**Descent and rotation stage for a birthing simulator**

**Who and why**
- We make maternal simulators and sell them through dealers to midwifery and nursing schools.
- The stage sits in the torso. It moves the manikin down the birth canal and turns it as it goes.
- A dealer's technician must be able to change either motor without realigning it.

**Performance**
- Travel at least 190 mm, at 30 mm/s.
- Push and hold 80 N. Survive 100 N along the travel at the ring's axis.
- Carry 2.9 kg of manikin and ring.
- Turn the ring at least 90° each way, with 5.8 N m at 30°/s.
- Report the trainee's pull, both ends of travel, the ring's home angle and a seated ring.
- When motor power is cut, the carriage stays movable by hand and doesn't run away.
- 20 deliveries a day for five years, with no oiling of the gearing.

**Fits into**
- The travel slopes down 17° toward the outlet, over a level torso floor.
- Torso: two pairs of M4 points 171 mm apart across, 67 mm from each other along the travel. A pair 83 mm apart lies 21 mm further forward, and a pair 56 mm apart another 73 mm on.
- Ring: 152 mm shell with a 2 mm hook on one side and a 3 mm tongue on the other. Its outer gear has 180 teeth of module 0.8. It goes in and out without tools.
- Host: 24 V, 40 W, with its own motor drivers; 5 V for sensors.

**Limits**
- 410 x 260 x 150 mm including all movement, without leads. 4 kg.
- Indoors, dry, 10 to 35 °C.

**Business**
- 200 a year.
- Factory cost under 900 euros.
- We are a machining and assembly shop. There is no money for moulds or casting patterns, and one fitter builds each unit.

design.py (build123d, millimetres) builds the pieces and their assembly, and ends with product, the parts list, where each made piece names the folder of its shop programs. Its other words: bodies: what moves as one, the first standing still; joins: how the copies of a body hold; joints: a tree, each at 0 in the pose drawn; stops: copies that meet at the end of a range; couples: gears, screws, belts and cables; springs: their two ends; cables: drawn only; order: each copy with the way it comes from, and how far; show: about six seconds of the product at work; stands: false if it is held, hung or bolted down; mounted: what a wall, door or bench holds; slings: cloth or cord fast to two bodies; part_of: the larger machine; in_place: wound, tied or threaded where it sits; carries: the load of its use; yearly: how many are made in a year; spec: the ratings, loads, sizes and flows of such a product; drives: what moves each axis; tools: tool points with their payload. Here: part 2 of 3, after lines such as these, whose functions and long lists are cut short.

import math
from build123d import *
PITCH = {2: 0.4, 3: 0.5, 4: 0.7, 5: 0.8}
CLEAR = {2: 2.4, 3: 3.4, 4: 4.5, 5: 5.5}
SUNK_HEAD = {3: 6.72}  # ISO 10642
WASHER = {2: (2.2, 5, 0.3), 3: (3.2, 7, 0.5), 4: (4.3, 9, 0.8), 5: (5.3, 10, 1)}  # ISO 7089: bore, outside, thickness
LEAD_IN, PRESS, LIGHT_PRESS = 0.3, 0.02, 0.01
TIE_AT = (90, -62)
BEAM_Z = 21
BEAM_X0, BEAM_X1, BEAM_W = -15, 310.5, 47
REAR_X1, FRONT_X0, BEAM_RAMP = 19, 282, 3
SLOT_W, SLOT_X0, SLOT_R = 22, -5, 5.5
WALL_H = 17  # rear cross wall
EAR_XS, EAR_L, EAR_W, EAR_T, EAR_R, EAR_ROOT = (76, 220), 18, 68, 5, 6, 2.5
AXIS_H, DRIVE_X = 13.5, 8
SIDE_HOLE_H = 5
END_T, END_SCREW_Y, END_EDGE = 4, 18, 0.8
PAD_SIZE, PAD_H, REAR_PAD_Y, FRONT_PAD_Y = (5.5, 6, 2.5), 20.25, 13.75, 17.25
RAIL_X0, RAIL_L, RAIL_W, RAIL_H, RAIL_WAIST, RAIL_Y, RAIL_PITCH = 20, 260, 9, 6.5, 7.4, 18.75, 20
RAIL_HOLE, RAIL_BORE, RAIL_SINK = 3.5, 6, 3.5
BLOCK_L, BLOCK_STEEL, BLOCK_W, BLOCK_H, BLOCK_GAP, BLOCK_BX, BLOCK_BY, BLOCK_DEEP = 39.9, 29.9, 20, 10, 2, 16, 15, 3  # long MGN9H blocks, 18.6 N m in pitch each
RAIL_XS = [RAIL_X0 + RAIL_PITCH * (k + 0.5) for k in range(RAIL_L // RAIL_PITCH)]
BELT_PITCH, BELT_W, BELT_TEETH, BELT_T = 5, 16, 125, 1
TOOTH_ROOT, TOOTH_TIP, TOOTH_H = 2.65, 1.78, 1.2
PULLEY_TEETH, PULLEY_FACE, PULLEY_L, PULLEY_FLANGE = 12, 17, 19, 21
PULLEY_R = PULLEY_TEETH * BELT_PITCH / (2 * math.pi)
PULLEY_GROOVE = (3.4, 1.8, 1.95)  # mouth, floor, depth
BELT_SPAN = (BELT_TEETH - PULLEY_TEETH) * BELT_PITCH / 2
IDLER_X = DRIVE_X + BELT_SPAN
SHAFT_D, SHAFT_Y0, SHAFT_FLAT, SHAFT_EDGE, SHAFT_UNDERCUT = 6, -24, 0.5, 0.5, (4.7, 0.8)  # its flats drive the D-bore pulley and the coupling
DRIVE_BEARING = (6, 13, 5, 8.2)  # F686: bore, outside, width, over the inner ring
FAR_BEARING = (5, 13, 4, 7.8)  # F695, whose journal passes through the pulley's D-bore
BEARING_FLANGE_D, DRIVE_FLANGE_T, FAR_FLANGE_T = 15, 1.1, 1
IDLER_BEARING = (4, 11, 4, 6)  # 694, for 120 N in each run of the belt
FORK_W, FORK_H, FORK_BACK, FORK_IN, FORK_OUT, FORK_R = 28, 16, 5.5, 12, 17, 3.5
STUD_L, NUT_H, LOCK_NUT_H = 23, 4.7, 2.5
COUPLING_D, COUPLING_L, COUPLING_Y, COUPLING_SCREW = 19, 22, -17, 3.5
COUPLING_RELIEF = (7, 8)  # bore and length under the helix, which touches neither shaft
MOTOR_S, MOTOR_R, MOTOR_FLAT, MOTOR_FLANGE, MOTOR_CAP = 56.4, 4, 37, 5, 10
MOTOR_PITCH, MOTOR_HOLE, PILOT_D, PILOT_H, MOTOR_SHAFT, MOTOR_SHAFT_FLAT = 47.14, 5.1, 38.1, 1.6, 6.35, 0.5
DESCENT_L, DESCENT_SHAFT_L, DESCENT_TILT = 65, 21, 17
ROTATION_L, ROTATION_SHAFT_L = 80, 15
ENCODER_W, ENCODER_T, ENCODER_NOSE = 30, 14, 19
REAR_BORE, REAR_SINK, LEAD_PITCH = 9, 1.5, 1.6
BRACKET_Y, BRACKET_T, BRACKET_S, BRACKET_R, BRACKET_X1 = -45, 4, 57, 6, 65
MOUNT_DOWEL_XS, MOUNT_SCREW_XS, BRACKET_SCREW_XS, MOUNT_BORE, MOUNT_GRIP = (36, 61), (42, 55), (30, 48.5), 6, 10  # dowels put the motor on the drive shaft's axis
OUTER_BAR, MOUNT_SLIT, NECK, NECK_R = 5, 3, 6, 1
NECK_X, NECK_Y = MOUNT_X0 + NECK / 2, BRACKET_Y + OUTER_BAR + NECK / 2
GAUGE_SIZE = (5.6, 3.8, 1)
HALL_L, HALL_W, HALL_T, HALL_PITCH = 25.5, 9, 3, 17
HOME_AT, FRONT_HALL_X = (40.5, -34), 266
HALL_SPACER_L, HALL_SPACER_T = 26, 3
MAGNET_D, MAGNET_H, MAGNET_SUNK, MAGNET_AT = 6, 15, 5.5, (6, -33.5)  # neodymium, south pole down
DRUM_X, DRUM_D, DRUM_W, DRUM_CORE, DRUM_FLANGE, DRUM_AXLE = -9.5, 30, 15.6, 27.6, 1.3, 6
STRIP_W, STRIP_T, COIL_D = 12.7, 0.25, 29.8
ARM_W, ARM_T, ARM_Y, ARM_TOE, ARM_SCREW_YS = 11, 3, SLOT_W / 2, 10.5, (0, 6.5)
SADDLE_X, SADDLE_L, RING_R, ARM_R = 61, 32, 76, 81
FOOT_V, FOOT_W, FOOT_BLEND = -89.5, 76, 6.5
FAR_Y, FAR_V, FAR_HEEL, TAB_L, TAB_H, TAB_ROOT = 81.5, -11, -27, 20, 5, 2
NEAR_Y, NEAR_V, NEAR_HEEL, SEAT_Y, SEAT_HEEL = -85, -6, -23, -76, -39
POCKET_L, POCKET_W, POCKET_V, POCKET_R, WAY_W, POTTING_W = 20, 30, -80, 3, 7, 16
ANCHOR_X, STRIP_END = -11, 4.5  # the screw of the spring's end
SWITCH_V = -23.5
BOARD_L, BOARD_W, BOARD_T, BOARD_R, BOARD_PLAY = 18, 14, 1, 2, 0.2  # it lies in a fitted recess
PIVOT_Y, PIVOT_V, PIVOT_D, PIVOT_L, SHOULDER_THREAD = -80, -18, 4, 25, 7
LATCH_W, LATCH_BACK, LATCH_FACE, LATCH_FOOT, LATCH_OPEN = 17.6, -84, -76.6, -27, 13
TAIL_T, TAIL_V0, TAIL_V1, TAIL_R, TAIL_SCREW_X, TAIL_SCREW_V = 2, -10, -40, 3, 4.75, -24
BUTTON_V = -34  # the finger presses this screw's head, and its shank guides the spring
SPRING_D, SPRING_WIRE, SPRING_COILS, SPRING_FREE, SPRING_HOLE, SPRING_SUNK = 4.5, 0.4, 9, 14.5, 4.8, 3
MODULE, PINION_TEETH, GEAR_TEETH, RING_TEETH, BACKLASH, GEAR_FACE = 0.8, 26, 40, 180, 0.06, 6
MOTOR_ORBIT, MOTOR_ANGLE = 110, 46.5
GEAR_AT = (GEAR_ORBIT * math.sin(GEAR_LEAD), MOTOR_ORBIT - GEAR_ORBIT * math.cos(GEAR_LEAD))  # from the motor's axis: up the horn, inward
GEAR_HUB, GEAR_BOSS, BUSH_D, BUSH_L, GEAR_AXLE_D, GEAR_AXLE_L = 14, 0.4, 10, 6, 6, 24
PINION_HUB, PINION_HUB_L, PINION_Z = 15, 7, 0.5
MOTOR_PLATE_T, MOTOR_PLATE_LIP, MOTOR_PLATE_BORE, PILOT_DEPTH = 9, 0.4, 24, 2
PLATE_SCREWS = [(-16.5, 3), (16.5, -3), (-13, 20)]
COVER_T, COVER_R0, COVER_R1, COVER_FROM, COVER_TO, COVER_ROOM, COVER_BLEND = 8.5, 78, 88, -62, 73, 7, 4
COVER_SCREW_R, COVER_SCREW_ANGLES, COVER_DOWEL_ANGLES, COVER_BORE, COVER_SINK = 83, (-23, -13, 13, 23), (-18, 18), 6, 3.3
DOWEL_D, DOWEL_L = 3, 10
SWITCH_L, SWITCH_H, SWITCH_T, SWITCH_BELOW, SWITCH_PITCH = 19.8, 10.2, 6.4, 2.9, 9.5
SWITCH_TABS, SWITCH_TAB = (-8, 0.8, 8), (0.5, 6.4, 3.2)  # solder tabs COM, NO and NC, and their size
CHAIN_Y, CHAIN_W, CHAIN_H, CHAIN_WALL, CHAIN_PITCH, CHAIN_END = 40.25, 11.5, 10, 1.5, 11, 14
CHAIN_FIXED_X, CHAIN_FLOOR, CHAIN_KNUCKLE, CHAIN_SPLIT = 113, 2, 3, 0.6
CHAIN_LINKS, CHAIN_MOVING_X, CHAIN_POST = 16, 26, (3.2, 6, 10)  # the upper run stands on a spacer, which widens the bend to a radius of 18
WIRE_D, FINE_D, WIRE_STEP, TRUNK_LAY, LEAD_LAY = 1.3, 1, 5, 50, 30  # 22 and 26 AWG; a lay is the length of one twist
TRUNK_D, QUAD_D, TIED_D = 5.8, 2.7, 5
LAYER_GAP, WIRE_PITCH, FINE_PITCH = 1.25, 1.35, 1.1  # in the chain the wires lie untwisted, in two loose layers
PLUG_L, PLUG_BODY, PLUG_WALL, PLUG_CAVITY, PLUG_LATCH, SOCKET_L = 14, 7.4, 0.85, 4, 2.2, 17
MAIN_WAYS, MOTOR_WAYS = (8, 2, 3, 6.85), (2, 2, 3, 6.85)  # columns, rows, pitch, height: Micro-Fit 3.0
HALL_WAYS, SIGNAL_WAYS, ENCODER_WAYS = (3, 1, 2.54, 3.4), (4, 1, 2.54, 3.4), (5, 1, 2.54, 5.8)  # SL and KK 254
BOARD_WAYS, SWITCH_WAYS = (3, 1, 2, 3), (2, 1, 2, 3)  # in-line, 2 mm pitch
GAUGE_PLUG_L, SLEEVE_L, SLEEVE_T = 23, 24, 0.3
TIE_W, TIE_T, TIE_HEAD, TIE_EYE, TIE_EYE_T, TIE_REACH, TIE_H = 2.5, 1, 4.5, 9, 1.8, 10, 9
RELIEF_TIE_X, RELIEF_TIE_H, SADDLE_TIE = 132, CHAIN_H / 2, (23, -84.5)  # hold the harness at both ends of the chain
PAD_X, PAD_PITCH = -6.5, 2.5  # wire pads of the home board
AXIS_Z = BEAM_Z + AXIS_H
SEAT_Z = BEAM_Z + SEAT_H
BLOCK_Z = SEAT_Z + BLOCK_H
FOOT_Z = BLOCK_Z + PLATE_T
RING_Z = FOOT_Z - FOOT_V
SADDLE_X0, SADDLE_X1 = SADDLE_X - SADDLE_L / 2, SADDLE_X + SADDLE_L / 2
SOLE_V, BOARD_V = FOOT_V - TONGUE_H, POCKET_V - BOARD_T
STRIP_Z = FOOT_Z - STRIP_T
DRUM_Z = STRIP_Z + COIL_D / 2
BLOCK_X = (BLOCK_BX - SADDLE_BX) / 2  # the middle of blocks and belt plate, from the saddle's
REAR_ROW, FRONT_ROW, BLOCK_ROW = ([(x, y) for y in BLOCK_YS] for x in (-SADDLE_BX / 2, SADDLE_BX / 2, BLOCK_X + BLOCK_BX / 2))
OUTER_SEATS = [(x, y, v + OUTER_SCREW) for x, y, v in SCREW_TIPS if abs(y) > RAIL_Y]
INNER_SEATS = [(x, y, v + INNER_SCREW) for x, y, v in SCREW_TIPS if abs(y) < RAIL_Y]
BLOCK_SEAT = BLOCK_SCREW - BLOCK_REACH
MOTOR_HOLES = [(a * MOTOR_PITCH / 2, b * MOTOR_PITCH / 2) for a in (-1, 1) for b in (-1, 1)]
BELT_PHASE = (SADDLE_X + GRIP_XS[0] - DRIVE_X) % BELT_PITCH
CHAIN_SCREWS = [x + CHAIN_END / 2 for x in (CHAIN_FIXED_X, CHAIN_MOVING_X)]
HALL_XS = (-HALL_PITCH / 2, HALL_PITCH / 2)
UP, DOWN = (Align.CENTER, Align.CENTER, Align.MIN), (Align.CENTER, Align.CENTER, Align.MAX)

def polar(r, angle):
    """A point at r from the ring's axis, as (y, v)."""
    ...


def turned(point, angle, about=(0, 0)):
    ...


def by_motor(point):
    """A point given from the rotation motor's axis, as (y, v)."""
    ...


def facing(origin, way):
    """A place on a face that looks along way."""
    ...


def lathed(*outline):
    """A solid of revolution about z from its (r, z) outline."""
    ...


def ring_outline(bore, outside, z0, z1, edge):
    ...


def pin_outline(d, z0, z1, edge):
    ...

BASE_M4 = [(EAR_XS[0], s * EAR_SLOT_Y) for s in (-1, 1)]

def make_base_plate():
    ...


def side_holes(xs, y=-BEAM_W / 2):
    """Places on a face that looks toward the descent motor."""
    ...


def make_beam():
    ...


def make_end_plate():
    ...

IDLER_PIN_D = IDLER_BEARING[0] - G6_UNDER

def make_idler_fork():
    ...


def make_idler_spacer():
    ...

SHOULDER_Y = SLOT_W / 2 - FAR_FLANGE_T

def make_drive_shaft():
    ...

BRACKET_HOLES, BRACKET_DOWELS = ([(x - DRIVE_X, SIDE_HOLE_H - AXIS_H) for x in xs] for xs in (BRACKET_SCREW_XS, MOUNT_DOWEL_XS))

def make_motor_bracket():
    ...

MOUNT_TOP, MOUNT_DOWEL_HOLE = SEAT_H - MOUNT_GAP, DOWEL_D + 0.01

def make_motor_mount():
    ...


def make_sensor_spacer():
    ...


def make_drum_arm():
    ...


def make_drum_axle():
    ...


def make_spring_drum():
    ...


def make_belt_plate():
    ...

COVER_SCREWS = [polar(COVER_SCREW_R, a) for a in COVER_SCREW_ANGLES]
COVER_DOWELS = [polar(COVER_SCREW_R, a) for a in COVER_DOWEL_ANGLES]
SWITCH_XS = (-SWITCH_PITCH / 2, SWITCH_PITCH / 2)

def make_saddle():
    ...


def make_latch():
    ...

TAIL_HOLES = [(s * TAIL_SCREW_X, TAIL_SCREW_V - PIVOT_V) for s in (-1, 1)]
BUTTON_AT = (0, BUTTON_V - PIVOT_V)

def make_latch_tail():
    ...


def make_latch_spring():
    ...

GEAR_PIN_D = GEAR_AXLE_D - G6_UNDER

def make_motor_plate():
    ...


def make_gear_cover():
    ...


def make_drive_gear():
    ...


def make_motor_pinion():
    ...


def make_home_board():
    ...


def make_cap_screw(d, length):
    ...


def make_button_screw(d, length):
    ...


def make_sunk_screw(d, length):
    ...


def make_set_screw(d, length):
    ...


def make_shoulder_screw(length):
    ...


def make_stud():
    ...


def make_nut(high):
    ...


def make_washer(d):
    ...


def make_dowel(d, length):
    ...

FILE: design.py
def make_pad():
    with BuildPart() as pad:
        with BuildSketch():
            RectangleRounded(*PAD_SIZE[:2], 0.5)
        extrude(amount=PAD_SIZE[2])
    return pad.part


def make_chain_spacer():
    return lathed(*ring_outline(*CHAIN_POST[:2], 0, CHAIN_POST[2], 0.2))


def make_magnet():
    return lathed(*pin_outline(MAGNET_D, 0, MAGNET_H, 0.2))


def make_bush():
    return lathed(*ring_outline(GEAR_AXLE_D + 1.5 * PRESS, BUSH_D + 1.5 * PRESS, 0, BUSH_L, LEAD_IN))  # as sold; pressed into the gear, its bore closes to H7


def make_inner_ring(size):
    return lathed(*ring_outline(size[0], size[3], 0, size[2], 0.15))


def make_outer_ring(size, flange=0):
    with BuildPart() as ring:
        add(lathed(*ring_outline(size[3] + 0.2, size[1], 0, size[2], 0.2)))
        if flange:
            add(lathed(*ring_outline(size[1] - 1, BEARING_FLANGE_D, 0, flange, 0.1)))
    return ring.part


def rail_bar(length, play):
    w, n, h = RAIL_W / 2 + play, RAIL_WAIST / 2 + play, RAIL_H
    half = [(w, -play), (w, h * 0.45), (n, h * 0.58), (n, h * 0.68), (w, h * 0.8), (w, h * 0.95 + play), (w - h * 0.05, h + play)]
    with BuildPart(mode=Mode.PRIVATE) as bar:
        with BuildSketch(Plane.YZ):
            Polygon(*half, *[(-y, z) for y, z in half[::-1]], align=None)
        extrude(amount=length / 2, both=True)
    return bar.part


def make_rail():
    with BuildPart() as rail:
        add(rail_bar(RAIL_L, 0))
        with Locations((0, 0, RAIL_H)):
            with GridLocations(RAIL_PITCH, 1, len(RAIL_XS), 1):
                CounterBoreHole(RAIL_HOLE / 2, RAIL_BORE / 2, RAIL_SINK)
    return rail.part


def make_guide_block():
    with BuildPart() as block:
        with Locations((0, 0, BLOCK_GAP)):
            Box(BLOCK_STEEL, BLOCK_W, BLOCK_H - BLOCK_GAP, align=UP)
            Box(BLOCK_L, BLOCK_W - 0.6, BLOCK_H - BLOCK_GAP - 0.4, align=UP)
        add(rail_bar(BLOCK_L, 0.05), mode=Mode.SUBTRACT)
        with Locations((0, 0, BLOCK_H)):
            with GridLocations(BLOCK_BX, BLOCK_BY, 2, 2):
                Hole(3 / 2, BLOCK_DEEP)
    return block.part


def along_belt(s, h):
    """The point s along the loop from the top of the drive pulley, and h outside the pitch line."""
    half = BELT_TEETH * BELT_PITCH / 2
    back, s = divmod(s % (2 * half), half)
    x, y = (s, PULLEY_R + h) if s < BELT_SPAN else turned((0, PULLEY_R + h), -math.degrees((s - BELT_SPAN) / PULLEY_R), (BELT_SPAN, 0))
    return (BELT_SPAN - x, -y) if back else (x, y)


def make_belt():
    land, tip = -BELT_T / 2, -BELT_T / 2 - TOOTH_H
    tooth = ((-TOOTH_ROOT / 2, land), (-TOOTH_TIP / 2, tip), (TOOTH_TIP / 2, tip), (TOOTH_ROOT / 2, land), (BELT_PITCH / 2, land))
    with BuildPart() as belt:
        with BuildSketch():
            with Locations((BELT_SPAN / 2, 0)):
                SlotCenterToCenter(BELT_SPAN, 2 * PULLEY_R + BELT_T)
            Polygon(*[along_belt(BELT_PHASE + k * BELT_PITCH + u, h) for k in range(BELT_TEETH) for u, h in tooth][::-1], align=None, mode=Mode.SUBTRACT)
        extrude(amount=BELT_W / 2, both=True)
    return belt.part


def pulley_blank():
    r, (mouth, floor, depth) = PULLEY_R - BELT_T / 2 - 0.03, PULLEY_GROOVE
    with BuildPart(mode=Mode.PRIVATE) as pulley:
        with BuildSketch():
            Circle(r)
            with PolarLocations(r, PULLEY_TEETH, start_angle=90):
                Polygon((0.3, mouth / 2), (-depth, floor / 2), (-depth, -floor / 2), (0.3, -mouth / 2), align=None, mode=Mode.SUBTRACT)
        extrude(amount=PULLEY_FACE / 2, both=True)
        with Locations(*[(0, 0, s * (PULLEY_FACE + PULLEY_L) / 4) for s in (-1, 1)]):
            Cylinder(PULLEY_FLANGE / 2, (PULLEY_L - PULLEY_FACE) / 2)
    return pulley.part


def make_drive_pulley():
    with BuildPart() as pulley:
        add(pulley_blank())
        Cylinder(FAR_BEARING[3] / 2, SLOT_W - 2 * DRIVE_FLANGE_T - 0.2)
        with BuildSketch():  # D-bore
            Circle(SHAFT_D / 2)
            with Locations((0, SHAFT_D / 2 - SHAFT_FLAT + 0.02)):
                Rectangle(SHAFT_D, SHAFT_D, align=(Align.CENTER, Align.MIN), mode=Mode.SUBTRACT)
        extrude(amount=SLOT_W / 2, both=True, mode=Mode.SUBTRACT)
    return pulley.part


def make_idler_pulley():
    with BuildPart() as pulley:
        add(pulley_blank())
        Hole(IDLER_BEARING[1] / 2 - 0.7)
        with Locations(*[(0, 0, s * (PULLEY_L - IDLER_BEARING[2]) / 2) for s in (-1, 1)]):
            Cylinder((IDLER_BEARING[1] - LIGHT_PRESS) / 2, IDLER_BEARING[2], mode=Mode.SUBTRACT)
    return pulley.part


COUPLING_ZS = (-COUPLING_SCREW, COUPLING_SCREW - COUPLING_L)


def make_coupling():
    with BuildPart() as coupling:
        add(lathed(*ring_outline(SHAFT_D, COUPLING_D, -COUPLING_L, 0, 0.4)))
        with Locations((0, 0, -COUPLING_L)):
            Cylinder(MOTOR_SHAFT / 2, COUPLING_L / 2, align=UP, mode=Mode.SUBTRACT)
        with Locations((0, 0, -COUPLING_L / 2)):
            Cylinder(COUPLING_RELIEF[0] / 2, COUPLING_RELIEF[1], mode=Mode.SUBTRACT)
        groove = lathed(*ring_outline(COUPLING_D - 4, COUPLING_D + 2, -0.2, 0.2, 0.05))
        with Locations(*[(0, 0, 4 * k - COUPLING_L / 2) for k in (-1, 0, 1)]):  # the helical cut
            add(groove, mode=Mode.SUBTRACT)
        with Locations(*[facing((0, 0, z), (0, 1, 0)) for z in COUPLING_ZS]):
            Cylinder(3 / 2, COUPLING_D, align=UP, mode=Mode.SUBTRACT)
    return coupling.part


def motor_section():
    with BuildSketch(mode=Mode.PRIVATE) as section:
        Rectangle(MOTOR_S, MOTOR_FLAT)
        Rectangle(MOTOR_FLAT, MOTOR_S)
        fillet([v for v in section.vertices() if max(abs(v.X), abs(v.Y)) < MOTOR_S / 2 - 1], MOTOR_R)
        fillet([v for v in section.vertices() if max(abs(v.X), abs(v.Y)) > MOTOR_S / 2 - 1], 1)
    return section.sketch


def make_motor_caps(length):
    with BuildPart() as caps:
        with BuildSketch():
            RectangleRounded(MOTOR_S, MOTOR_S, MOTOR_R)
            with Locations(*MOTOR_HOLES):
                Circle(MOTOR_HOLE / 2, mode=Mode.SUBTRACT)
        extrude(amount=-MOTOR_FLANGE)
        Cylinder(PILOT_D / 2, PILOT_H, align=UP)
        with Locations((0, 0, PILOT_H)):
            Hole(MOTOR_SHAFT / 2 + 0.05, PILOT_H + MOTOR_FLANGE - 1)
        with BuildSketch(Plane.XY.offset(-length)):
            add(motor_section())
        extrude(amount=MOTOR_CAP)
        chamfer(caps.edges().group_by(Axis.Z)[0], 0.6)
        with Locations((0, MOTOR_S / 2, MOTOR_CAP / 2 - length)):  # where the leads come out
            Box(5 * LEAD_PITCH, 4, 3, mode=Mode.SUBTRACT)
        with Locations((0, 0, -length)):
            Cylinder(REAR_BORE / 2, REAR_SINK, align=UP, mode=Mode.SUBTRACT)
            with GridLocations(MOTOR_S / 2 + 6, MOTOR_S / 2 + 6, 2, 2):  # recesses of the case screws
                Cylinder(2.8, REAR_SINK, align=UP, mode=Mode.SUBTRACT)
    return caps.part


def make_motor_stator(length):
    with BuildPart() as stator:
        with BuildSketch(Plane.XY.offset(-MOTOR_FLANGE)):
            add(motor_section())
        extrude(amount=MOTOR_FLANGE + MOTOR_CAP - length)
    return stator.part


def make_motor_shaft(length):
    with BuildPart() as shaft:
        add(lathed(*pin_outline(MOTOR_SHAFT, 1.1 - MOTOR_FLANGE, length, 0.4)))
        with Locations((0, MOTOR_SHAFT / 2 - MOTOR_SHAFT_FLAT, 3)):
            Box(MOTOR_SHAFT, MOTOR_SHAFT, length, align=(Align.CENTER, Align.MIN, Align.MIN), mode=Mode.SUBTRACT)
    return shaft.part


ENCODER_SOCKET = Pos(0, ENCODER_NOSE, -ENCODER_T / 2) * Rot(X=90)


def make_encoder():
    with BuildPart() as case:
        with BuildSketch():
            Circle(ENCODER_W / 2)
            Rectangle(ENCODER_W, ENCODER_NOSE, align=(Align.CENTER, Align.MIN))
        extrude(amount=-ENCODER_T)
        chamfer(case.edges().group_by(Axis.Z)[0], 1)
        with Locations(ENCODER_SOCKET):
            Box(*plug_section(*ENCODER_WAYS), PLUG_L - PLUG_BODY, align=UP, mode=Mode.SUBTRACT)
    return case.part


def make_hall_switch():
    with BuildPart() as switch:
        with BuildSketch():
            RectangleRounded(HALL_L, HALL_W, 1.5)
            with Locations(*[(x, 0) for x in HALL_XS]):
                Circle(1.6, mode=Mode.SUBTRACT)
        extrude(amount=HALL_T)
    return switch.part


def make_gauge():
    with BuildPart() as gauge:
        with BuildSketch():
            RectangleRounded(*GAUGE_SIZE[:2], 1)
        extrude(amount=GAUGE_SIZE[2])
    return gauge.part


def make_ring_switch():
    top = SWITCH_H - SWITCH_BELOW
    with BuildPart() as switch:
        with BuildSketch():
            with Locations((0, top - SWITCH_H / 2)):
                RectangleRounded(SWITCH_L, SWITCH_H, 0.5)
            with Locations(*[(x, 0) for x in SWITCH_XS]):
                Circle(2.35 / 2, mode=Mode.SUBTRACT)
        extrude(amount=SWITCH_T)
        with Locations(facing((-2.5, top, SWITCH_T / 2), (0, 1, 0))):
            Cone(1.8, 1, 1.6, align=UP)
        with Locations(*[(x, -SWITCH_BELOW, SWITCH_T / 2) for x in SWITCH_TABS]):
            Box(*SWITCH_TAB, align=(Align.CENTER, Align.MAX, Align.CENTER))
    return switch.part


def make_potting():
    """Covers the board and its leads, and leaves the saddle's screws open."""
    with BuildPart() as resin:
        with BuildSketch():
            Rectangle(POCKET_L, POTTING_W)
            Rectangle(SADDLE_L / 2, WAY_W, align=(Align.MAX, Align.CENTER))
        extrude(amount=-POCKET_V - RING_R - 0.2)
        with Locations((PAD_X + 1, 0, 0)):  # where the three leads and the board's parts lie
            Box(POCKET_L, 2 * PAD_PITCH + 1.2 * FINE_D, 2.5, align=(Align.MAX, Align.CENTER, Align.MIN), mode=Mode.SUBTRACT)
        Box(BOARD_L / 2 - 1, BOARD_W - 5, 2, align=(Align.MIN, Align.CENTER, Align.MIN), mode=Mode.SUBTRACT)
    return resin.part


def make_spring_coil():
    with BuildPart() as coil:
        Cylinder(COIL_D / 2, STRIP_W)
        Hole(DRUM_CORE / 2)
    return coil.part


STRIP_L = SADDLE_X + ANCHOR_X - DRUM_X


def make_spring_strip():
    with BuildPart() as strip:
        with BuildSketch():
            Rectangle(STRIP_L + STRIP_END, STRIP_W, align=(Align.MIN, Align.CENTER))
            with Locations((STRIP_L, 0)):
                Circle(CLEAR[3] / 2, mode=Mode.SUBTRACT)
        extrude(amount=STRIP_T)
        with Locations(facing((0, 0, COIL_D / 2), (0, 1, 0))):
            Hole(COIL_D / 2)
    return strip.part


CHAIN_TOP_Z = FOOT_Z + CHAIN_POST[2]
CHAIN_R = (CHAIN_TOP_Z - BEAM_Z) / 2
CHAIN_L = CHAIN_LINKS * CHAIN_PITCH
CHAIN_BEND_X = (CHAIN_FIXED_X + CHAIN_MOVING_X + math.pi * CHAIN_R - CHAIN_L) / 2
CHAIN_LOWER, CHAIN_UPPER = CHAIN_FIXED_X - CHAIN_BEND_X, CHAIN_MOVING_X - CHAIN_BEND_X


def along_chain(s):
    """The place s along the chain from its fixed end: x along the chain, y toward the bend's centre."""
    angle = min(max(math.degrees((s - CHAIN_LOWER) / CHAIN_R), 0), 180)
    x, y = turned((0, -CHAIN_R), -angle)
    return Location((x + max(CHAIN_LOWER - s, s - CHAIN_LOWER - math.pi * CHAIN_R, 0), y), -angle)


def chain_band(high):
    with BuildSketch(mode=Mode.PRIVATE) as band:
        Circle(CHAIN_R + high / 2)
        Circle(CHAIN_R - high / 2, mode=Mode.SUBTRACT)
        Rectangle(4 * CHAIN_R, 4 * CHAIN_R, align=(Align.MIN, Align.CENTER), mode=Mode.SUBTRACT)
        for y, run in ((-CHAIN_R, CHAIN_LOWER), (CHAIN_R, CHAIN_UPPER)):
            with Locations((0, y)):
                Rectangle(run + CHAIN_END, high, align=(Align.MIN, Align.CENTER))
    return band.sketch


def make_cable_chain():
    inside = CHAIN_W - 2 * CHAIN_WALL
    joints = [along_chain(k * CHAIN_PITCH) for k in range(CHAIN_LINKS + 1)]
    with BuildPart() as chain:
        extrude(chain_band(CHAIN_H), CHAIN_W / 2, both=True)
        extrude(chain_band(CHAIN_H - 2 * CHAIN_FLOOR), inside / 2, both=True, mode=Mode.SUBTRACT)
        with Locations(*[along_chain((k + 0.5) * CHAIN_PITCH) for k in range(CHAIN_LINKS)]):  # gaps between the cross bars
            Box(CHAIN_PITCH / 2, CHAIN_H + 2, inside, mode=Mode.SUBTRACT)
        with Locations(*[joint * Pos(0, 0, s * CHAIN_W / 2) for joint in joints for s in (-1, 1)]):  # joints of the links
            Box(0.6, CHAIN_H + 2, 0.8, mode=Mode.SUBTRACT)
        with Locations(*joints[:-1]):  # the inner cross bars are split, so the finished harness is pressed in
            Box(CHAIN_PITCH, CHAIN_H, CHAIN_SPLIT, align=(Align.CENTER, Align.MIN, Align.CENTER), mode=Mode.SUBTRACT)
        for x, y in zip(CHAIN_SCREWS, (-CHAIN_R, CHAIN_R)):  # the end links run out in flat tongues, and are screwed down
            floor = y - CHAIN_H / 2 + CHAIN_FLOOR
            with Locations((x - CHAIN_BEND_X + CHAIN_KNUCKLE, floor, 0)):
                Box(CHAIN_END, CHAIN_H, CHAIN_W, align=(Align.CENTER, Align.MIN, Align.CENTER), mode=Mode.SUBTRACT)
            with Locations(facing((x - CHAIN_BEND_X, floor, 0), (0, 1, 0))):
                CounterSinkHole(CLEAR[3] / 2, SUNK_HEAD[3] / 2, CHAIN_FLOOR, 90)
    return chain.part


def cavities(columns, rows, pitch, high):
    return [((c - (columns - 1) / 2) * pitch, (r - (rows - 1) / 2) * pitch) for c in range(columns) for r in range(rows)]


def plug_section(columns, rows, pitch, high):
    return columns * pitch + PLUG_WALL, high


def make_plug(ways, latch=True):
    """The wires enter at z = 0; the keyed contact towers point along z."""
    (w, h), tower = plug_section(*ways), ways[2] - 0.6
    with BuildPart() as plug:
        Box(w, h, PLUG_BODY, align=UP)
        with Locations(*cavities(*ways)):
            Box(tower, tower, PLUG_L, align=UP)
            Box(tower - 0.2, tower - 0.2, PLUG_CAVITY, align=UP, mode=Mode.SUBTRACT)
        with Locations(*[(x, y, PLUG_L) for x, y in cavities(*ways)]):
            Hole(0.5, PLUG_CAVITY)
        if latch:
            with BuildSketch(Plane.YZ):
                Polygon((h / 2, 4.5), (h / 2, 6.5), (h / 2 + 1.1, 6.5), (h / 2 + 1.1, 12), (h / 2 + PLUG_LATCH, 11), (h / 2 + PLUG_LATCH, 1), (h / 2 + 1.1, 1), (h / 2 + 1.1, 4.5), align=None)
            extrude(amount=1.7, both=True)
    return plug.part


def make_socket(ways, length):
    """The wires enter at z = 0; the shroud is open along z."""
    (w, h), tower = plug_section(*ways), ways[2] - 0.6
    with BuildPart() as socket:
        Box(w + 1, h + 1, length, align=UP)
        fillet(socket.edges().filter_by(Axis.Z), 0.5)
        with Locations(*cavities(*ways)):
            Box(tower - 0.2, tower - 0.2, PLUG_CAVITY, align=UP, mode=Mode.SUBTRACT)
        with Locations(*[(x, y, length) for x, y in cavities(*ways)]):
            Box(tower + 0.1, tower + 0.1, PLUG_L - PLUG_BODY, align=DOWN, mode=Mode.SUBTRACT)
    return socket.part


def make_sleeve(bundle):
    return lathed(*ring_outline(bundle, bundle + 2 * SLEEVE_T, -SLEEVE_L / 2, SLEEVE_L / 2, 0.05))


def make_cable_tie(bundle, eye=0):
    """Round a bundle along z, with its head toward x; a screw eye seats so far under the bundle's axis."""
    r = bundle / 2 + TIE_T
    with BuildPart() as tie:
        Cylinder(r, TIE_W)
        with Locations((r + TIE_HEAD / 2 - TIE_T, 0, 0)):
            Box(TIE_HEAD, TIE_HEAD - 1, TIE_HEAD)
        if eye:
            Box(TIE_HEAD, eye, TIE_W, align=(Align.CENTER, Align.MAX, Align.CENTER))
            with BuildSketch(Plane.XZ.offset(eye)):
                with Locations((TIE_REACH / 2 + 1.5, 0)):
                    SlotOverall(TIE_REACH + TIE_EYE - 3, TIE_EYE)
                with Locations((TIE_REACH, 0)):
                    Circle(CLEAR[3] / 2, mode=Mode.SUBTRACT)
            extrude(amount=-TIE_EYE_T)
        Hole(bundle / 2)
    return tie.part


# ---------------------------------------------------------------- places

ACROSS = Plane((0, 0, 0), x_dir=(1, 0, 0), z_dir=(0, 1, 0)).location * Rot(Z=180)  # z along the shafts, y up
SIDE = Plane.XZ.location  # z toward the descent motor, y up
FRONT = Plane.YZ.location  # z along the beam, y up
RING = Pos(SADDLE_X, 0, RING_Z)
DRIVE = Pos(DRIVE_X, 0, AXIS_Z) * ACROSS * Rot(Z=math.degrees((2 * BELT_PITCH + BELT_PHASE) / PULLEY_R))  # the coupling's screws look forward over the beam
IDLER = Pos(IDLER_X, 0, AXIS_Z) * ACROSS * Rot(Z=math.degrees((BELT_PHASE - BELT_SPAN) % BELT_PITCH / PULLEY_R))
DRUM = Pos(DRUM_X, 0, DRUM_Z) * ACROSS
BRACKET = Pos(DRIVE_X, BRACKET_Y, AXIS_Z) * SIDE
DESCENT_MOTOR = Pos(DRIVE_X, BRACKET_Y - BRACKET_T, AXIS_Z) * ACROSS * Rot(Z=90 - DESCENT_TILT)
COVER = Pos(SADDLE_X1, 0, RING_Z) * FRONT
ROTATION_MOTOR = COVER * Pos(*by_motor((0, 0)), -MOTOR_PLATE_T) * Rot(Z=MOTOR_ANGLE)
MESH = math.degrees(math.atan2(GEAR_AT[1], GEAR_AT[0]))
PINION = ROTATION_MOTOR * Pos(0, 0, MOTOR_PLATE_T + PINION_Z) * Rot(Z=MESH)
GEAR = ROTATION_MOTOR * Pos(*GEAR_AT, MOTOR_PLATE_T + PINION_Z) * Rot(Z=MESH + 180 / GEAR_TEETH)
PIVOT = RING * Pos(0, PIVOT_Y, PIVOT_V)
TAIL = PIVOT * Pos(0, LATCH_BACK - PIVOT_Y, 0) * SIDE
SPRING = RING * Pos(0, SEAT_Y + SPRING_SUNK, BUTTON_V) * SIDE
SWITCH = RING * Pos(0, FAR_Y, SWITCH_V) * ACROSS
END = Pos(BEAM_X1, 0, AXIS_Z) * FRONT
GAUGE = Pos(NECK_X, NECK_Y, BEAM_Z + SIDE_HOLE_H + NECK / 2)
HOME_HALL = Pos(*HOME_AT, BEAM_Z + MOUNT_TOP)
FRONT_HALL = Pos(FRONT_HALL_X, -BEAM_W / 2, BEAM_Z + SIDE_HOLE_H) * SIDE
ARM = Pos(DRUM_X, 0, BEAM_Z + WALL_H)
CHAIN = Pos(CHAIN_BEND_X, CHAIN_Y, BEAM_Z + CHAIN_H / 2 + CHAIN_R) * SIDE
FLIP = Rot(X=180)
RADIAL = Rot(X=-90)  # a set screw that points at the axis from y


def pointing(origin, heading, roll=0, rise=0):
    """A place whose z points along a heading in plan, with y up until it is rolled."""
    return Pos(*origin) * Rot(Z=heading) * Rot(Y=-rise) * FRONT * Rot(Z=roll)


def at(place, *point):
    return [round(v, 3) for v in (place * Pos(*point or (0, 0, 0))).position]


def through(place, corners):
    """Corners of a route that runs straight through a sleeve or tie."""
    return [at(place, 0, 0, z) for z in corners]


def mate_of(place):
    """The other half of an in-line connector."""
    return place * Pos(0, 0, PLUG_BODY + SOCKET_L) * Rot(Y=180)


MAIN_PLUG = pointing((149, 166, plug_section(*MAIN_WAYS)[1] / 2 + PLUG_LATCH), 215, 180)
DESCENT_PLUG = pointing((92, -66, 48), 80)
GAUGE_PLUG = pointing((110, -114, plug_section(*SIGNAL_WAYS)[1] / 2 + 0.5), 238)
HOME_PLUG = pointing((88, -106, 40), -35, 90)
FRONT_PLUG = pointing((250, -51, 41), 210, 90, rise=30)
MOTOR_PLUG = pointing((10, 23, 74), -27, -90)
BOARD_SOCKET, SWITCH_SOCKET = pointing((27, 15, 52.5), 170, 180), pointing((27, 15, 61), 170)
MOTOR_SOCKET, BOARD_PLUG, SWITCH_PLUG = map(mate_of, (MOTOR_PLUG, BOARD_SOCKET, SWITCH_SOCKET))
ENCODER_PLUG = ROTATION_MOTOR * Pos(0, 0, -ROTATION_L) * ENCODER_SOCKET * Pos(0, 0, -PLUG_BODY)
TRUNK_SLEEVES = [pointing((147, CHAIN_Y, BEAM_Z + RELIEF_TIE_H), 180), pointing((193, 186, 4), -24)]
BRANCH_SLEEVES = [pointing((67, -49, 36.5), -30, rise=-10), pointing((98, -97, 25), -18, rise=-32), pointing((-11, 29, 80), 130)]
TRUNK_TIE = pointing((220, 108, TRUNK_D / 2 + TIE_T), 242, 90)
RELIEF_TIES = [pointing((RELIEF_TIE_X, CHAIN_Y, BEAM_Z + RELIEF_TIE_H), 180), pointing((SADDLE_X0 - RELIEF_TIE_H, SADDLE_TIE[0], RING_Z + SADDLE_TIE[1] + TIE_REACH), 90, -90)]
LEAD_TIES = [pointing((40.5, -6, 67), -90, 180, rise=90), pointing((-7, 46, 87.5), -90, -90, rise=10), pointing((47, -109, 44), 5, -90, rise=-10)]
EYE_TIE = pointing((TIE_AT[0] - TIE_REACH, TIE_AT[1], BEAM_Z + TIE_H), -90)

if __name__ == "__main__":
    cap_3x5, cap_3x6, cap_3x8, cap_3x10, cap_3x12, cap_3x16 = (make_cap_screw(3, n) for n in (5, 6, 8, 10, 12, 16))
    cap_4x10, cap_4x12, cap_2x6, cap_2x14 = (make_cap_screw(*size) for size in ((4, 10), (4, 12), (2, 6), (2, 14)))
    button_3x5, button_3x8, button_3x12, button_4x8, button_4x10 = (make_button_screw(*size) for size in ((3, 5), (3, 8), (3, 12), (4, 8), (4, 10)))
    sunk_3x6, sunk_3x10, set_3x4, set_3x6 = make_sunk_screw(3, 6), make_sunk_screw(3, 10), make_set_screw(3, 4), make_set_screw(3, 6)
    button_3x6, washer_2, washer_4 = make_button_screw(3, 6), make_washer(2), make_washer(4)
    rail, block, pad, hall, spacer, dowel = make_rail(), make_guide_block(), make_pad(), make_hall_switch(), make_idler_spacer(), make_dowel(DOWEL_D, DOWEL_L)
    idler_inner, idler_outer = make_inner_ring(IDLER_BEARING), make_outer_ring(IDLER_BEARING)
    near_seat, far_seat = DRIVE * FLIP * Pos(0, 0, SLOT_W / 2 - DRIVE_FLANGE_T), DRIVE * Pos(0, 0, SHOULDER_Y)
    idler_seats = [IDLER * side * Pos(0, 0, PULLEY_L / 2 - IDLER_BEARING[2]) for side in (FLIP, Location())]
    descent_corners, rotation_corners = ([motor * Pos(x, y, -MOTOR_FLANGE) * FLIP for x, y in MOTOR_HOLES] for motor in (DESCENT_MOTOR, ROTATION_MOTOR))
    assembly = Compound(children=[
        Pos(0, 0, BEAM_Z) * make_base_plate(),  # Base plate-1
        Pos(0, 0, BEAM_Z) * make_beam(),  # Beam-1
        *[Pos(x, y, BEAM_Z + EAR_T) * button_4x10 for x, y in BASE_M4],  # Ear screw
        *[Pos(RAIL_X0 + RAIL_L / 2, s * RAIL_Y, SEAT_Z) * rail for s in (-1, 1)],  # Rail
        *[Pos(SADDLE_X + BLOCK_X, s * RAIL_Y, SEAT_Z) * block for s in (-1, 1)],  # Guide block
        *[Pos(x, s * RAIL_Y, SEAT_Z + RAIL_H - RAIL_SINK) * cap_3x8 for s in (-1, 1) for x in RAIL_XS],  # Rail screw
        *[pointing((x, s * y, BEAM_Z + PAD_H), way) * pad for x, y, way in ((REAR_X1, REAR_PAD_Y, 0), (FRONT_X0, FRONT_PAD_Y, 180)) for s in (-1, 1)],  # Pad
        near_seat * make_outer_ring(DRIVE_BEARING, DRIVE_FLANGE_T),  # Drive bearing outer ring-1
        near_seat * make_inner_ring(DRIVE_BEARING),  # Drive bearing inner ring-1
        far_seat * make_outer_ring(FAR_BEARING, FAR_FLANGE_T),  # Far bearing outer ring-1
        far_seat * make_inner_ring(FAR_BEARING),  # Far bearing inner ring-1
        DRIVE * make_drive_shaft(),  # Drive shaft-1
        DRIVE * make_drive_pulley(),  # Drive pulley-1
        far_seat * Pos(0, 0, FAR_BEARING[2]) * make_washer(3),  # Shaft washer-1
        far_seat * Pos(0, 0, FAR_BEARING[2] + WASHER[3][2]) * cap_3x6,  # Shaft screw-1
        DRIVE * Pos(0, 0, COUPLING_Y) * make_coupling(),  # Coupling-1
        *[DRIVE * Pos(0, r + 6, COUPLING_Y + z) * RADIAL * set_3x6 for r, z in zip((SHAFT_D / 2 - SHAFT_FLAT, MOTOR_SHAFT / 2 - MOTOR_SHAFT_FLAT), COUPLING_ZS)],  # Coupling screw
        Pos(DRIVE_X, 0, AXIS_Z) * SIDE * make_belt(),  # Belt-1
        Pos(IDLER_X, 0, AXIS_Z) * make_idler_fork(),  # Idler fork-1
        IDLER * make_idler_pulley(),  # Idler pulley-1
        *[seat * idler_outer for seat in idler_seats],  # Idler bearing outer ring
        *[seat * idler_inner for seat in idler_seats],  # Idler bearing inner ring
        *[seat * Pos(0, 0, IDLER_BEARING[2]) * spacer for seat in idler_seats],  # Idler spacer
        IDLER * Pos(0, 0, -FORK_W / 2) * make_dowel(IDLER_PIN_D, FORK_W),  # Idler axle-1
        Pos(IDLER_X + FORK_IN + STUD_L, 0, AXIS_Z) * FRONT * make_stud(),  # Tension stud-1
        END * make_end_plate(),  # End plate-1
        *[END * Pos(s * END_SCREW_Y, 0, END_T) * sunk_3x10 for s in (-1, 1)],  # End screw
        END * Pos(0, 0, END_T) * make_washer(5),  # Tension washer-1
        END * Pos(0, 0, END_T + WASHER[5][2]) * make_nut(NUT_H),  # Tension nut-1
        END * Pos(0, 0, END_T + WASHER[5][2] + NUT_H) * Rot(Z=30) * make_nut(LOCK_NUT_H),  # Lock nut-1
        Pos(0, 0, BEAM_Z) * make_motor_mount(),  # Motor mount-1
        BRACKET * make_motor_bracket(),  # Motor bracket-1
        *[Pos(0, 0, BEAM_Z) * place * cap_3x16 for place in side_holes(MOUNT_SCREW_XS, -BEAM_W / 2 - MOUNT_GRIP)],  # Mount screw
        *[Pos(0, 0, BEAM_Z) * place * dowel for place in side_holes(MOUNT_DOWEL_XS, DOWEL_L / 2 - BEAM_W / 2)],  # Mount dowel
        *[BRACKET * Pos(x, y, BRACKET_T) * sunk_3x10 for x, y in BRACKET_HOLES],  # Bracket screw
        *[BRACKET * Pos(x, y, BRACKET_T - DOWEL_L) * dowel for x, y in BRACKET_DOWELS],  # Bracket dowel
        DESCENT_MOTOR * make_motor_caps(DESCENT_L),  # Descent motor caps-1

        DESCENT_MOTOR * make_motor_stator(DESCENT_L),  # Descent motor stator-1
        DRIVE * Pos(0, 0, BRACKET_Y - BRACKET_T) * make_motor_shaft(DESCENT_SHAFT_L),  # Descent motor shaft-1
        *[seat * washer_4 for seat in descent_corners + rotation_corners],  # Motor washer
        *[seat * Pos(0, 0, WASHER[4][2]) * cap_4x10 for seat in descent_corners],  # Descent motor screw
        GAUGE * make_gauge(),  # Traction gauge-1
        *[place * hall for place in (HOME_HALL, FRONT_HALL * Pos(0, 0, HALL_SPACER_T))],  # Hall switch
        FRONT_HALL * make_sensor_spacer(),  # Sensor spacer-1
        *[FRONT_HALL * Pos(x, 0, HALL_SPACER_T + HALL_T) * button_3x12 for x in HALL_XS],  # Front switch screw
        *[HOME_HALL * Pos(x, 0, HALL_T) * button_3x8 for x in HALL_XS],  # Home switch screw
        ARM * make_drum_arm(),  # Drum arm-1
        *[ARM * Pos(0, y, ARM_T) * button_3x8 for y in ARM_SCREW_YS],  # Arm screw
        DRUM * Pos(0, 0, ARM_T - ARM_Y) * make_drum_axle(),  # Drum axle-1
        DRUM * Pos(0, 0, -ARM_Y) * FLIP * button_4x8,  # Axle screw-1
        DRUM * make_spring_drum(),  # Spring drum-1
        DRUM * make_spring_coil(),  # Spring coil-1
        Pos(DRUM_X, 0, STRIP_Z) * make_spring_strip(),  # Spring strip-1
        Pos(SADDLE_X + ANCHOR_X, 0, STRIP_Z) * FLIP * button_3x5,  # Strip screw-1
        Pos(SADDLE_X, 0, BLOCK_Z) * make_belt_plate(),  # Belt plate-1
        *[Pos(SADDLE_X + x, y, BLOCK_Z + BLOCK_SEAT) * cap_3x5 for x, y in BLOCK_ROW],  # Block screw
        RING * make_saddle(),  # Saddle-1
        *[RING * Pos(*seat) * cap_3x16 for seat in OUTER_SEATS],  # Outer saddle screw
        *[RING * Pos(*seat) * cap_3x12 for seat in INNER_SEATS],  # Inner saddle screw
        RING * Pos(*MAGNET_AT, FOOT_V + MAGNET_SUNK - MAGNET_H) * make_magnet(),  # Magnet-1
        RING * Pos(0, 0, BOARD_V) * make_home_board(),  # Home board-1
        RING * Pos(0, 0, POCKET_V) * make_potting(),  # Potting-1
        PIVOT * FRONT * make_latch(),  # Latch-1
        PIVOT * Pos(SADDLE_L / 2 - PIVOT_L, 0, 0) * FRONT * make_shoulder_screw(PIVOT_L),  # Latch pivot-1
        TAIL * make_latch_tail(),  # Latch tail-1
        *[TAIL * Pos(x, y, TAIL_T) * cap_2x6 for x, y in TAIL_HOLES],  # Tail screw
        TAIL * Pos(*BUTTON_AT, TAIL_T) * button_3x6,  # Latch button-1
        SPRING * make_latch_spring(),  # Latch spring-1
        SWITCH * make_ring_switch(),  # Ring switch-1
        *[SWITCH * Pos(x, 0, SWITCH_T) * washer_2 for x in SWITCH_XS],  # Switch washer
        *[SWITCH * Pos(x, 0, SWITCH_T + WASHER[2][2]) * cap_2x14 for x in SWITCH_XS],  # Ring switch screw
        COVER * make_gear_cover(),  # Gear cover-1
        *[COVER * Pos(*p, -DOWEL_L / 2) * dowel for p in COVER_DOWELS],  # Cover dowel
        *[COVER * Pos(*p, COVER_T - COVER_SINK) * cap_3x12 for p in COVER_SCREWS],  # Cover screw
        *[COVER * Pos(*by_motor(p), COVER_T - COVER_SINK) * cap_3x10 for p in PLATE_SCREWS],  # Plate screw
        ROTATION_MOTOR * make_motor_plate(),  # Motor plate-1
        ROTATION_MOTOR * make_motor_caps(ROTATION_L),  # Rotation motor caps-1
        ROTATION_MOTOR * make_motor_stator(ROTATION_L),  # Rotation motor stator-1
        ROTATION_MOTOR * Rot(Z=MESH) * make_motor_shaft(ROTATION_SHAFT_L),  # Rotation motor shaft-1
        ROTATION_MOTOR * Pos(0, 0, -ROTATION_L) * make_encoder(),  # Encoder-1
        *[seat * Pos(0, 0, WASHER[4][2]) * cap_4x12 for seat in rotation_corners],  # Rotation motor screw
        PINION * make_motor_pinion(),  # Motor pinion-1
        PINION * Pos(0, MOTOR_SHAFT / 2 - MOTOR_SHAFT_FLAT + 4, -PINION_HUB_L / 2) * RADIAL * set_3x4,  # Set screw-1
        ROTATION_MOTOR * Pos(*GEAR_AT) * make_dowel(GEAR_PIN_D, GEAR_AXLE_L),  # Gear axle-1
        GEAR * make_drive_gear(),  # Drive gear-1
        GEAR * make_bush(),  # Gear bush-1
        CHAIN * make_cable_chain(),  # Cable chain-1
        Pos(CHAIN_SCREWS[0], CHAIN_Y, BEAM_Z + CHAIN_FLOOR) * sunk_3x6,  # Chain screw-1
        Pos(CHAIN_SCREWS[1], CHAIN_Y, FOOT_Z) * make_chain_spacer(),  # Chain spacer-1
        Pos(CHAIN_SCREWS[1], CHAIN_Y, CHAIN_TOP_Z + CHAIN_FLOOR) * make_sunk_screw(3, 20),  # Spacer screw-1
        MAIN_PLUG * make_plug(MAIN_WAYS),  # Main plug-1
        DESCENT_PLUG * make_plug(MOTOR_WAYS),  # Descent plug-1
        GAUGE_PLUG * make_socket(SIGNAL_WAYS, GAUGE_PLUG_L),  # Gauge plug-1
        *[place * make_plug(HALL_WAYS) for place in (HOME_PLUG, FRONT_PLUG)],  # Hall plug
        MOTOR_PLUG * make_plug(MOTOR_WAYS),  # Motor plug-1
        MOTOR_SOCKET * make_socket(MOTOR_WAYS, SOCKET_L),  # Motor socket-1
        BOARD_PLUG * make_plug(BOARD_WAYS),  # Board plug-1
        BOARD_SOCKET * make_socket(BOARD_WAYS, SOCKET_L),  # Board socket-1
        SWITCH_PLUG * make_plug(SWITCH_WAYS),  # Switch plug-1
        SWITCH_SOCKET * make_socket(SWITCH_WAYS, SOCKET_L),  # Switch socket-1
        ENCODER_PLUG * make_plug(ENCODER_WAYS, latch=False),  # Encoder plug-1
        *[place * make_sleeve(TRUNK_D) for place in TRUNK_SLEEVES],  # Harness sleeve
        *[place * make_sleeve(QUAD_D) for place in BRANCH_SLEEVES],  # Lead sleeve
        TRUNK_TIE * make_cable_tie(TRUNK_D),  # Cable tie-1
        *[place * make_cable_tie(TRUNK_D, eye=RELIEF_TIE_H) for place in RELIEF_TIES],  # Relief tie
        *[place * make_cable_tie(QUAD_D + 0.6) for place in LEAD_TIES],  # Lead tie
        EYE_TIE * make_cable_tie(TIED_D, eye=TIE_H),  # Eye tie-1
        Pos(*TIE_AT, BEAM_Z + TIE_EYE_T) * button_3x6,  # Tie screw-1
        *[place * Pos(TIE_REACH, TIE_EYE_T - RELIEF_TIE_H) * RADIAL * button_3x6 for place in RELIEF_TIES],  # Relief screw
    ])

ALU, STAINLESS = "aluminium 6061-T6", "stainless steel 303"
DESCENT_NAME = "NEMA stepper motor 23, 56 x 65, D shaft 6.35, 1.6 N m, 2.8 A, 24 V drive"
ROTATION_NAME = "NEMA stepper motor 23, 56 x 80, D shaft 6.35 x 15, 2 N m, 2.8 A, 24 V drive, with 5 V optical encoder"
GUIDE_NAME = "profile rail and carriage miniature 9, long, 260 long, 2.55 kN, black"
FLANGED_NAME = "flanged ball bearing F686-2RS, 6 x 13 x 5"
FAR_NAME = "flanged ball bearing F695-2RS, 5 x 13 x 4"
IDLER_NAME = "ball bearing 694-2Z, 4 x 11 x 4"
BOARD_PLUG_NAME, SWITCH_PLUG_NAME = (f"in-line plug and socket, {ways} ways, 2 mm pitch, latching, 2 A" for ways in (3, 2))
INLINE_NAME = "Micro-Fit 3.0 in-line plug and socket, 4 ways, latching, 5 A"
SPRING_NAME = "constant-force spring 10 N, 12.7 x 0.25, 450 long"


def made(name, material, finish, **more):
    return {name: {"folder": name.lower().replace(" ", "_"), "material": material, "finish": finish, **more}}


def bought(name, what, material, finish, grams, **more):
    return {name: {"bought": what, "material": material, "finish": finish, "grams": grams, **more}}


def standard(finish, **names):
    return {name.replace("_", " "): {"bought": what, "finish": finish} for name, what in names.items()}


def thread(d, start, end, male=False):
    return {"male": male, "d": d, "pitch": PITCH[d], "from": list(start), "to": list(end)}


def copies(name, count, first=1):
    return [f"{name}-{k}" for k in range(first, count + 1)]


def put(names, way, travel=40, **more):
    return {"put": [names] if isinstance(names, str) else names, "from": list(way), "travel": travel, **more}


def group(name, steps):
    return {"group": name, "steps": steps}


def way_of(place, *way):
    return [round(b - a, 4) for a, b in zip(at(place), at(place, *way))]


X, Y, Z, BACK, NEAR, BELOW = (1, 0, 0), (0, 1, 0), (0, 0, 1), (-1, 0, 0), (0, -1, 0), (0, 0, -1)
THREADLOCKED = [("Shaft screw-1", "Drive shaft-1"), ("Set screw-1", "Motor pinion-1"), *((name, "Coupling-1") for name in copies("Coupling screw", 2)), ("Tension stud-1", "Idler fork-1"),
                ("Axle screw-1", "Drum axle-1"), ("Latch pivot-1", "Saddle-1"), ("Latch button-1", "Latch tail-1"), *((name, "Latch-1") for name in copies("Tail screw", 2)),
                *((name, "Motor bracket-1") for name in copies("Descent motor screw", 4)), *((name, "Motor plate-1") for name in copies("Rotation motor screw", 4))]  # medium-strength threadlocker
UNDER_BLOCKS = [f"Rail screw-{k + 1}" for k, x in enumerate(2 * RAIL_XS) if abs(x - SADDLE_X - BLOCK_X) < BLOCK_L / 2 + RAIL_BORE / 2]

# ---------------------------------------------------------------- wiring


def centre_line(route):
    """Points along a route whose corners are rounded from mid-span to mid-span."""
    corners = [Vector(*p) for p in route]
    mids = [corners[0], *((a + b) / 2 for a, b in zip(corners[1:-2], corners[2:-1])), corners[-1]]
    line = []
    for a, b, c in zip(mids, corners[1:-1], mids[1:]):
        count = max(round(((b - a).length + (c - b).length) / WIRE_STEP), 1)
        line += [a * (1 - t) ** 2 + b * 2 * t * (1 - t) + c * t * t for t in (k / count for k in range(count))]
    return line + corners[-1:]


def tangents(line):
    return [(b - a).normalized() for a, b in zip(line[:1] + line[:-1], line[1:] + line[-1:])]


def strand(line, radius, angle, lay):
    """One wire of a twisted bundle round a centre line."""
    points, side = [], Vector(0.6, 0, 0.8)
    for k, (point, way) in enumerate(zip(line, tangents(line))):
        side = (side - way * side.dot(way)).normalized()
        u, v = turned((radius, 0), angle + 360 * k * WIRE_STEP / lay)
        points.append(point + side * u + way.cross(side) * v)
    return points


def bundle(route, count, d):
    return [strand(centre_line(route), 0.52 * d / math.sin(math.pi / count), 360 * k / count, LEAD_LAY) for k in range(count)]


def out_of(place, ways, k):
    """A wire's first points: from its crimp out of the back of a plug."""
    return [Vector(at(place, *cavities(*ways)[k], z)) for z in (PLUG_CAVITY, -0.5)]


def out_of_face(place, k, count, pitch=LEAD_PITCH):
    """A lead's first points: out of a face that looks along z."""
    return [Vector(at(place, (k - (count - 1) / 2) * pitch, 0, z)) for z in (0, 3)]


def wire(d, colour, points, body):
    return {"d": d, "finish": colour, "through": [[body(k) if callable(body) else body, [round(v, 2) for v in p], [round(v, 3) for v in way]] for k, (p, way) in enumerate(zip(points, tangents(points)))]}


RED, GREEN, WHITE, BLACK, BLUE = "#c42a30 plastic", "#1f9a78 plastic", "white plastic", "black plastic", "#2456b0 plastic"
QUAD, HALL_COLOURS, BOARD_COLOURS = (RED, GREEN, WHITE, BLACK), (RED, BLUE, BLACK), (RED, BLACK, BLUE)
ENCODER_PINS = (4, 3, 5, 1)  # 5 V, channel A, channel B, ground
SLEEVED, TIED = [k * SLEEVE_L / 3 for k in (-2, -1, 1, 2)], (-4, 0, 4)
LOOSE_TRUNK = centre_line([(162, 177, 5), (169, 190, 3), *through(TRUNK_SLEEVES[1], SLEEVED), (225, 162, 5), (229, 128, 4), *through(TRUNK_TIE, TIED),
                           (197, 74, 5), (181, 47, 18), *through(TRUNK_SLEEVES[0], (*SLEEVED[:-1], RELIEF_TIE_X - CHAIN_FIXED_X))])
TWISTED = [(r, start + 360 * k / count) for r, count, start in ((0.93, 4, 0), (2.2, 9, 160)) for k in range(count)]  # four motor wires inside nine signal wires
LAYERED = [(-LAYER_GAP / 2, y) for y in (*(k * WIRE_PITCH for k in (0.5, 1.5, -0.5, -1.5)), 3 * FINE_PITCH, -3 * FINE_PITCH)] + [(LAYER_GAP / 2, k * FINE_PITCH) for k in range(-3, 4)]
CHAINED = [CHAIN * along_chain(k * CHAIN_PITCH / 2) for k in range(2 * CHAIN_LINKS + 1)]
EXIT_R = SADDLE_X0 - RELIEF_TIE_H - CHAIN_MOVING_X
EXIT = [CHAINED[-1] * Pos(0, 0, EXIT_R) * Rot(Y=90 * k / 4) * Pos(0, 0, -EXIT_R) for k in range(1, 5)]


def trunk_wire(k):
    """Twisted up to the chain, flat inside it, and gathered again on a quarter circle to the saddle's tie."""
    flat, gathered = Vector(0, *LAYERED[k]), Vector(0, *turned((TWISTED[k][0], 0), TWISTED[k][1]))
    places = [link * Pos(flat) for link in CHAINED] + [place * Pos(flat + (gathered - flat) * n / len(EXIT)) for n, place in enumerate(EXIT, 1)]
    tied = places[-1] * Pos(SADDLE_TIE[0] - TIE_W + EXIT_R - CHAIN_Y, 0, 0)
    return strand(LOOSE_TRUNK[::-1], *TWISTED[k], TRUNK_LAY)[::-1] + [place.position for place in (*places, tied)]


ON_FRAME = len(out_of(MAIN_PLUG, MAIN_WAYS, 0) + LOOSE_TRUNK + CHAINED) - 1
ROTATION_LEADS = ROTATION_MOTOR * Pos(0, MOTOR_S / 2 - 2, MOTOR_CAP / 2 - ROTATION_L) * RADIAL
DESCENT_LEADS = DESCENT_MOTOR * Pos(0, MOTOR_S / 2 - 2, MOTOR_CAP / 2 - DESCENT_L) * RADIAL

# The trunk's branches on the carriage, from its tie on: wire size, colour, points
BRANCHES = [
    *[(WIRE_D, QUAD[k], line + out_of(MOTOR_SOCKET, MOTOR_WAYS, k - 2)[::-1]) for k, line in enumerate(bundle(
        [(40.5, 14, 61), (40.5, 10, 60), *through(LEAD_TIES[0], (-10, 10)), at(MOTOR_SOCKET, 0, 0, -10), at(MOTOR_SOCKET, 0, 0, -5)], 4, WIRE_D)[::-1])],  # the socket mirrors the plug, so each colour meets its own
    *[(FINE_D, QUAD[k], line + out_of(ENCODER_PLUG, ENCODER_WAYS, ENCODER_PINS[k] - 1)[::-1]) for k, line in enumerate(bundle(
        [(39, 14, 65), (36, 7.5, 66), (26, 10.5, 67), (10, 12.5, 70), *through(BRANCH_SLEEVES[2], SLEEVED), (-20, 47, 88), at(ENCODER_PLUG, 0, 0, -7)], 4, FINE_D))],
    *[(FINE_D, BOARD_COLOURS[k], [Vector(36.5 + k / 2, 14 + k / 2, 55.5)] + out_of(BOARD_SOCKET, BOARD_WAYS, -1 - k)[::-1]) for k in range(3)],
    *[(FINE_D, QUAD[k], [Vector(35, 15.5 - k, 61)] + out_of(SWITCH_SOCKET, SWITCH_WAYS, 1 - k)[::-1]) for k in range(2)],
]
BOARD_ROUTE = [at(BOARD_PLUG, 0, 0, -6), (-11, 22, 52), (-8, 33, 51), (18, 29, 50), (35, 23, 49.5), (32, 11, 49.5), (31, 1, 54), (36, 0, 56.5)]
BOARD_ENDS = [[Vector(x, y, RING_Z + POCKET_V + z) for x, z in ((42, 1.4), (46, 1.6), (51, 1.4), (SADDLE_X + PAD_X, FINE_D / 2))] for y in (-PAD_PITCH, 0, PAD_PITCH)]
SWITCH_ROUTE = [at(SWITCH_PLUG, 0, 0, -5), (-9, 22, 62), (-3, 32, 68), (25, 30, 68), (42, 34, 68), *[(43.5, y, RING_Z + v) for y, v in (polar(RING_R + 2.5, a) for a in (36, 46, 56))], (42.5, 82, 103), (48, 84, 101)]
SWITCH_ENDS = [[Vector(at(SWITCH, SWITCH_TABS[k] + x, -SWITCH_BELOW - SWITCH_TAB[1] - y, SWITCH_T / 2)) for x, y in ((8, 5 - k), (2.5, 3.5), (0, 0))] for k in range(2)]
HOME_ROUTE = [(61, -35, 32.5), (69, -38, 32.5), (80, -46, 32), *through(EYE_TIE * Pos(1.2, 0.3), TIED), (77, -79, 30), (76, -95, 38), at(HOME_PLUG, 0, 0, -7)]
FRONT_ROUTE = [(246, -30, 26), (244, -35, 26), (251, -38, 27), (257, -42, 32), at(FRONT_PLUG, 0, 0, -6)]
GAUGE_ROUTE = [(25, -39, 39), (31, -41.5, 43), *through(BRANCH_SLEEVES[0], SLEEVED), *through(EYE_TIE * Pos(-1.1, 0), TIED[1:]), (75, -78, 33), *through(BRANCH_SLEEVES[1], SLEEVED), (118, -103, 6), at(GAUGE_PLUG, 0, 0, -7)]
DESCENT_ROUTE = [*through(LEAD_TIES[2], (-5, -3, 3)), (60, -103, 40), (72, -98, 43), (85, -94, 46), (89, -82, 48), at(DESCENT_PLUG, 0, 0, -8)]
MOTOR_ROUTE = [(-7, 54, 85), *through(LEAD_TIES[1], (-4, 4)), (-5, 34, 83), (7, 23, 73), (2, 11, 73), (-15, 11, 75), (-14, 28, 78), at(MOTOR_PLUG, 0, 0, -7)]

product = {
    "name": "Fetal descent and rotation mechanism",
    "yearly": 200,
    "pieces": {
        **made("Base plate", ALU, "#2c2d30 anodised aluminium"),
        **made("Beam", ALU, "aluminium"),
        **made("End plate", ALU, "aluminium"),
        **made("Idler fork", STAINLESS, "stainless steel", threads=[thread(5, (FORK_IN, 0, 0), (FORK_OUT, 0, 0))]),
        **made("Idler spacer", STAINLESS, "stainless steel"),
        **made("Drive shaft", STAINLESS, "stainless steel"),
        **made("Motor bracket", "stainless steel 304", "stainless steel"),
        **made("Motor mount", "aluminium 7075-T6", "aluminium"),
        **made("Sensor spacer", "aluminium 5052-H32", "aluminium"),
        **made("Drum arm", "stainless steel 304", "stainless steel"),
        **made("Drum axle", STAINLESS, "stainless steel"),
        **made("Spring drum", "acetal (POM)", "black plastic"),
        **made("Belt plate", ALU, "#2c2d30 anodised aluminium"),
        **made("Saddle", ALU, "aluminium"),
        **made("Latch", ALU, "aluminium"),
        **made("Latch tail", "aluminium 5052-H32", "#2c2d30 anodised aluminium"),
        **made("Latch spring", "stainless steel 304", "stainless steel"),
        **made("Gear cover", ALU, "#2c2d30 anodised aluminium"),
        **made("Motor plate", ALU, "#2c2d30 anodised aluminium"),
        **made("Drive gear", "brass C360", "brass"),
        **made("Motor pinion", STAINLESS, "stainless steel"),
        **made("Home board", "FR4", "#e8e8e4 plastic"),
        **bought("Rail", GUIDE_NAME, "bearing steel", "blackened steel", 99),
        **bought("Guide block", GUIDE_NAME, "bearing steel", "blackened steel", 26, threads=[thread(3, (x - BLOCK_X, y - RAIL_Y, BLOCK_H), (x - BLOCK_X, y - RAIL_Y, BLOCK_H - BLOCK_DEEP)) for x, y in REAR_ROW + BLOCK_ROW if y > 0]),
        **bought("Belt", "timing belt T5, 16 wide, endless, 625 long, 125 teeth, steel cords", "TPU", "#e6e6dc plastic", 24, flexible=True),
        **bought("Drive pulley", "timing pulley T5, 12 teeth, 16 mm belt, D-bore 6, no hub", "aluminium 6061", "aluminium", 11),
        **bought("Idler pulley", "timing idler T5, 12 teeth, 16 mm belt, seats for 694 bearings", "aluminium 6061", "aluminium", 7),
        **bought("Coupling", "helical beam coupling 19 x 22, bores 6 and 6.35, 2 N m", "aluminium 7075", "aluminium", 14, threads=[thread(3, (0, 3.2, z), (0, COUPLING_D / 2, z)) for z in COUPLING_ZS]),
        **bought("Drive bearing outer ring", FLANGED_NAME, "bearing steel", "ground steel", 2.2),
        **bought("Drive bearing inner ring", FLANGED_NAME, "bearing steel", "ground steel", 0.9),
        **bought("Far bearing outer ring", FAR_NAME, "bearing steel", "ground steel", 2),
        **bought("Far bearing inner ring", FAR_NAME, "bearing steel", "ground steel", 0.8),
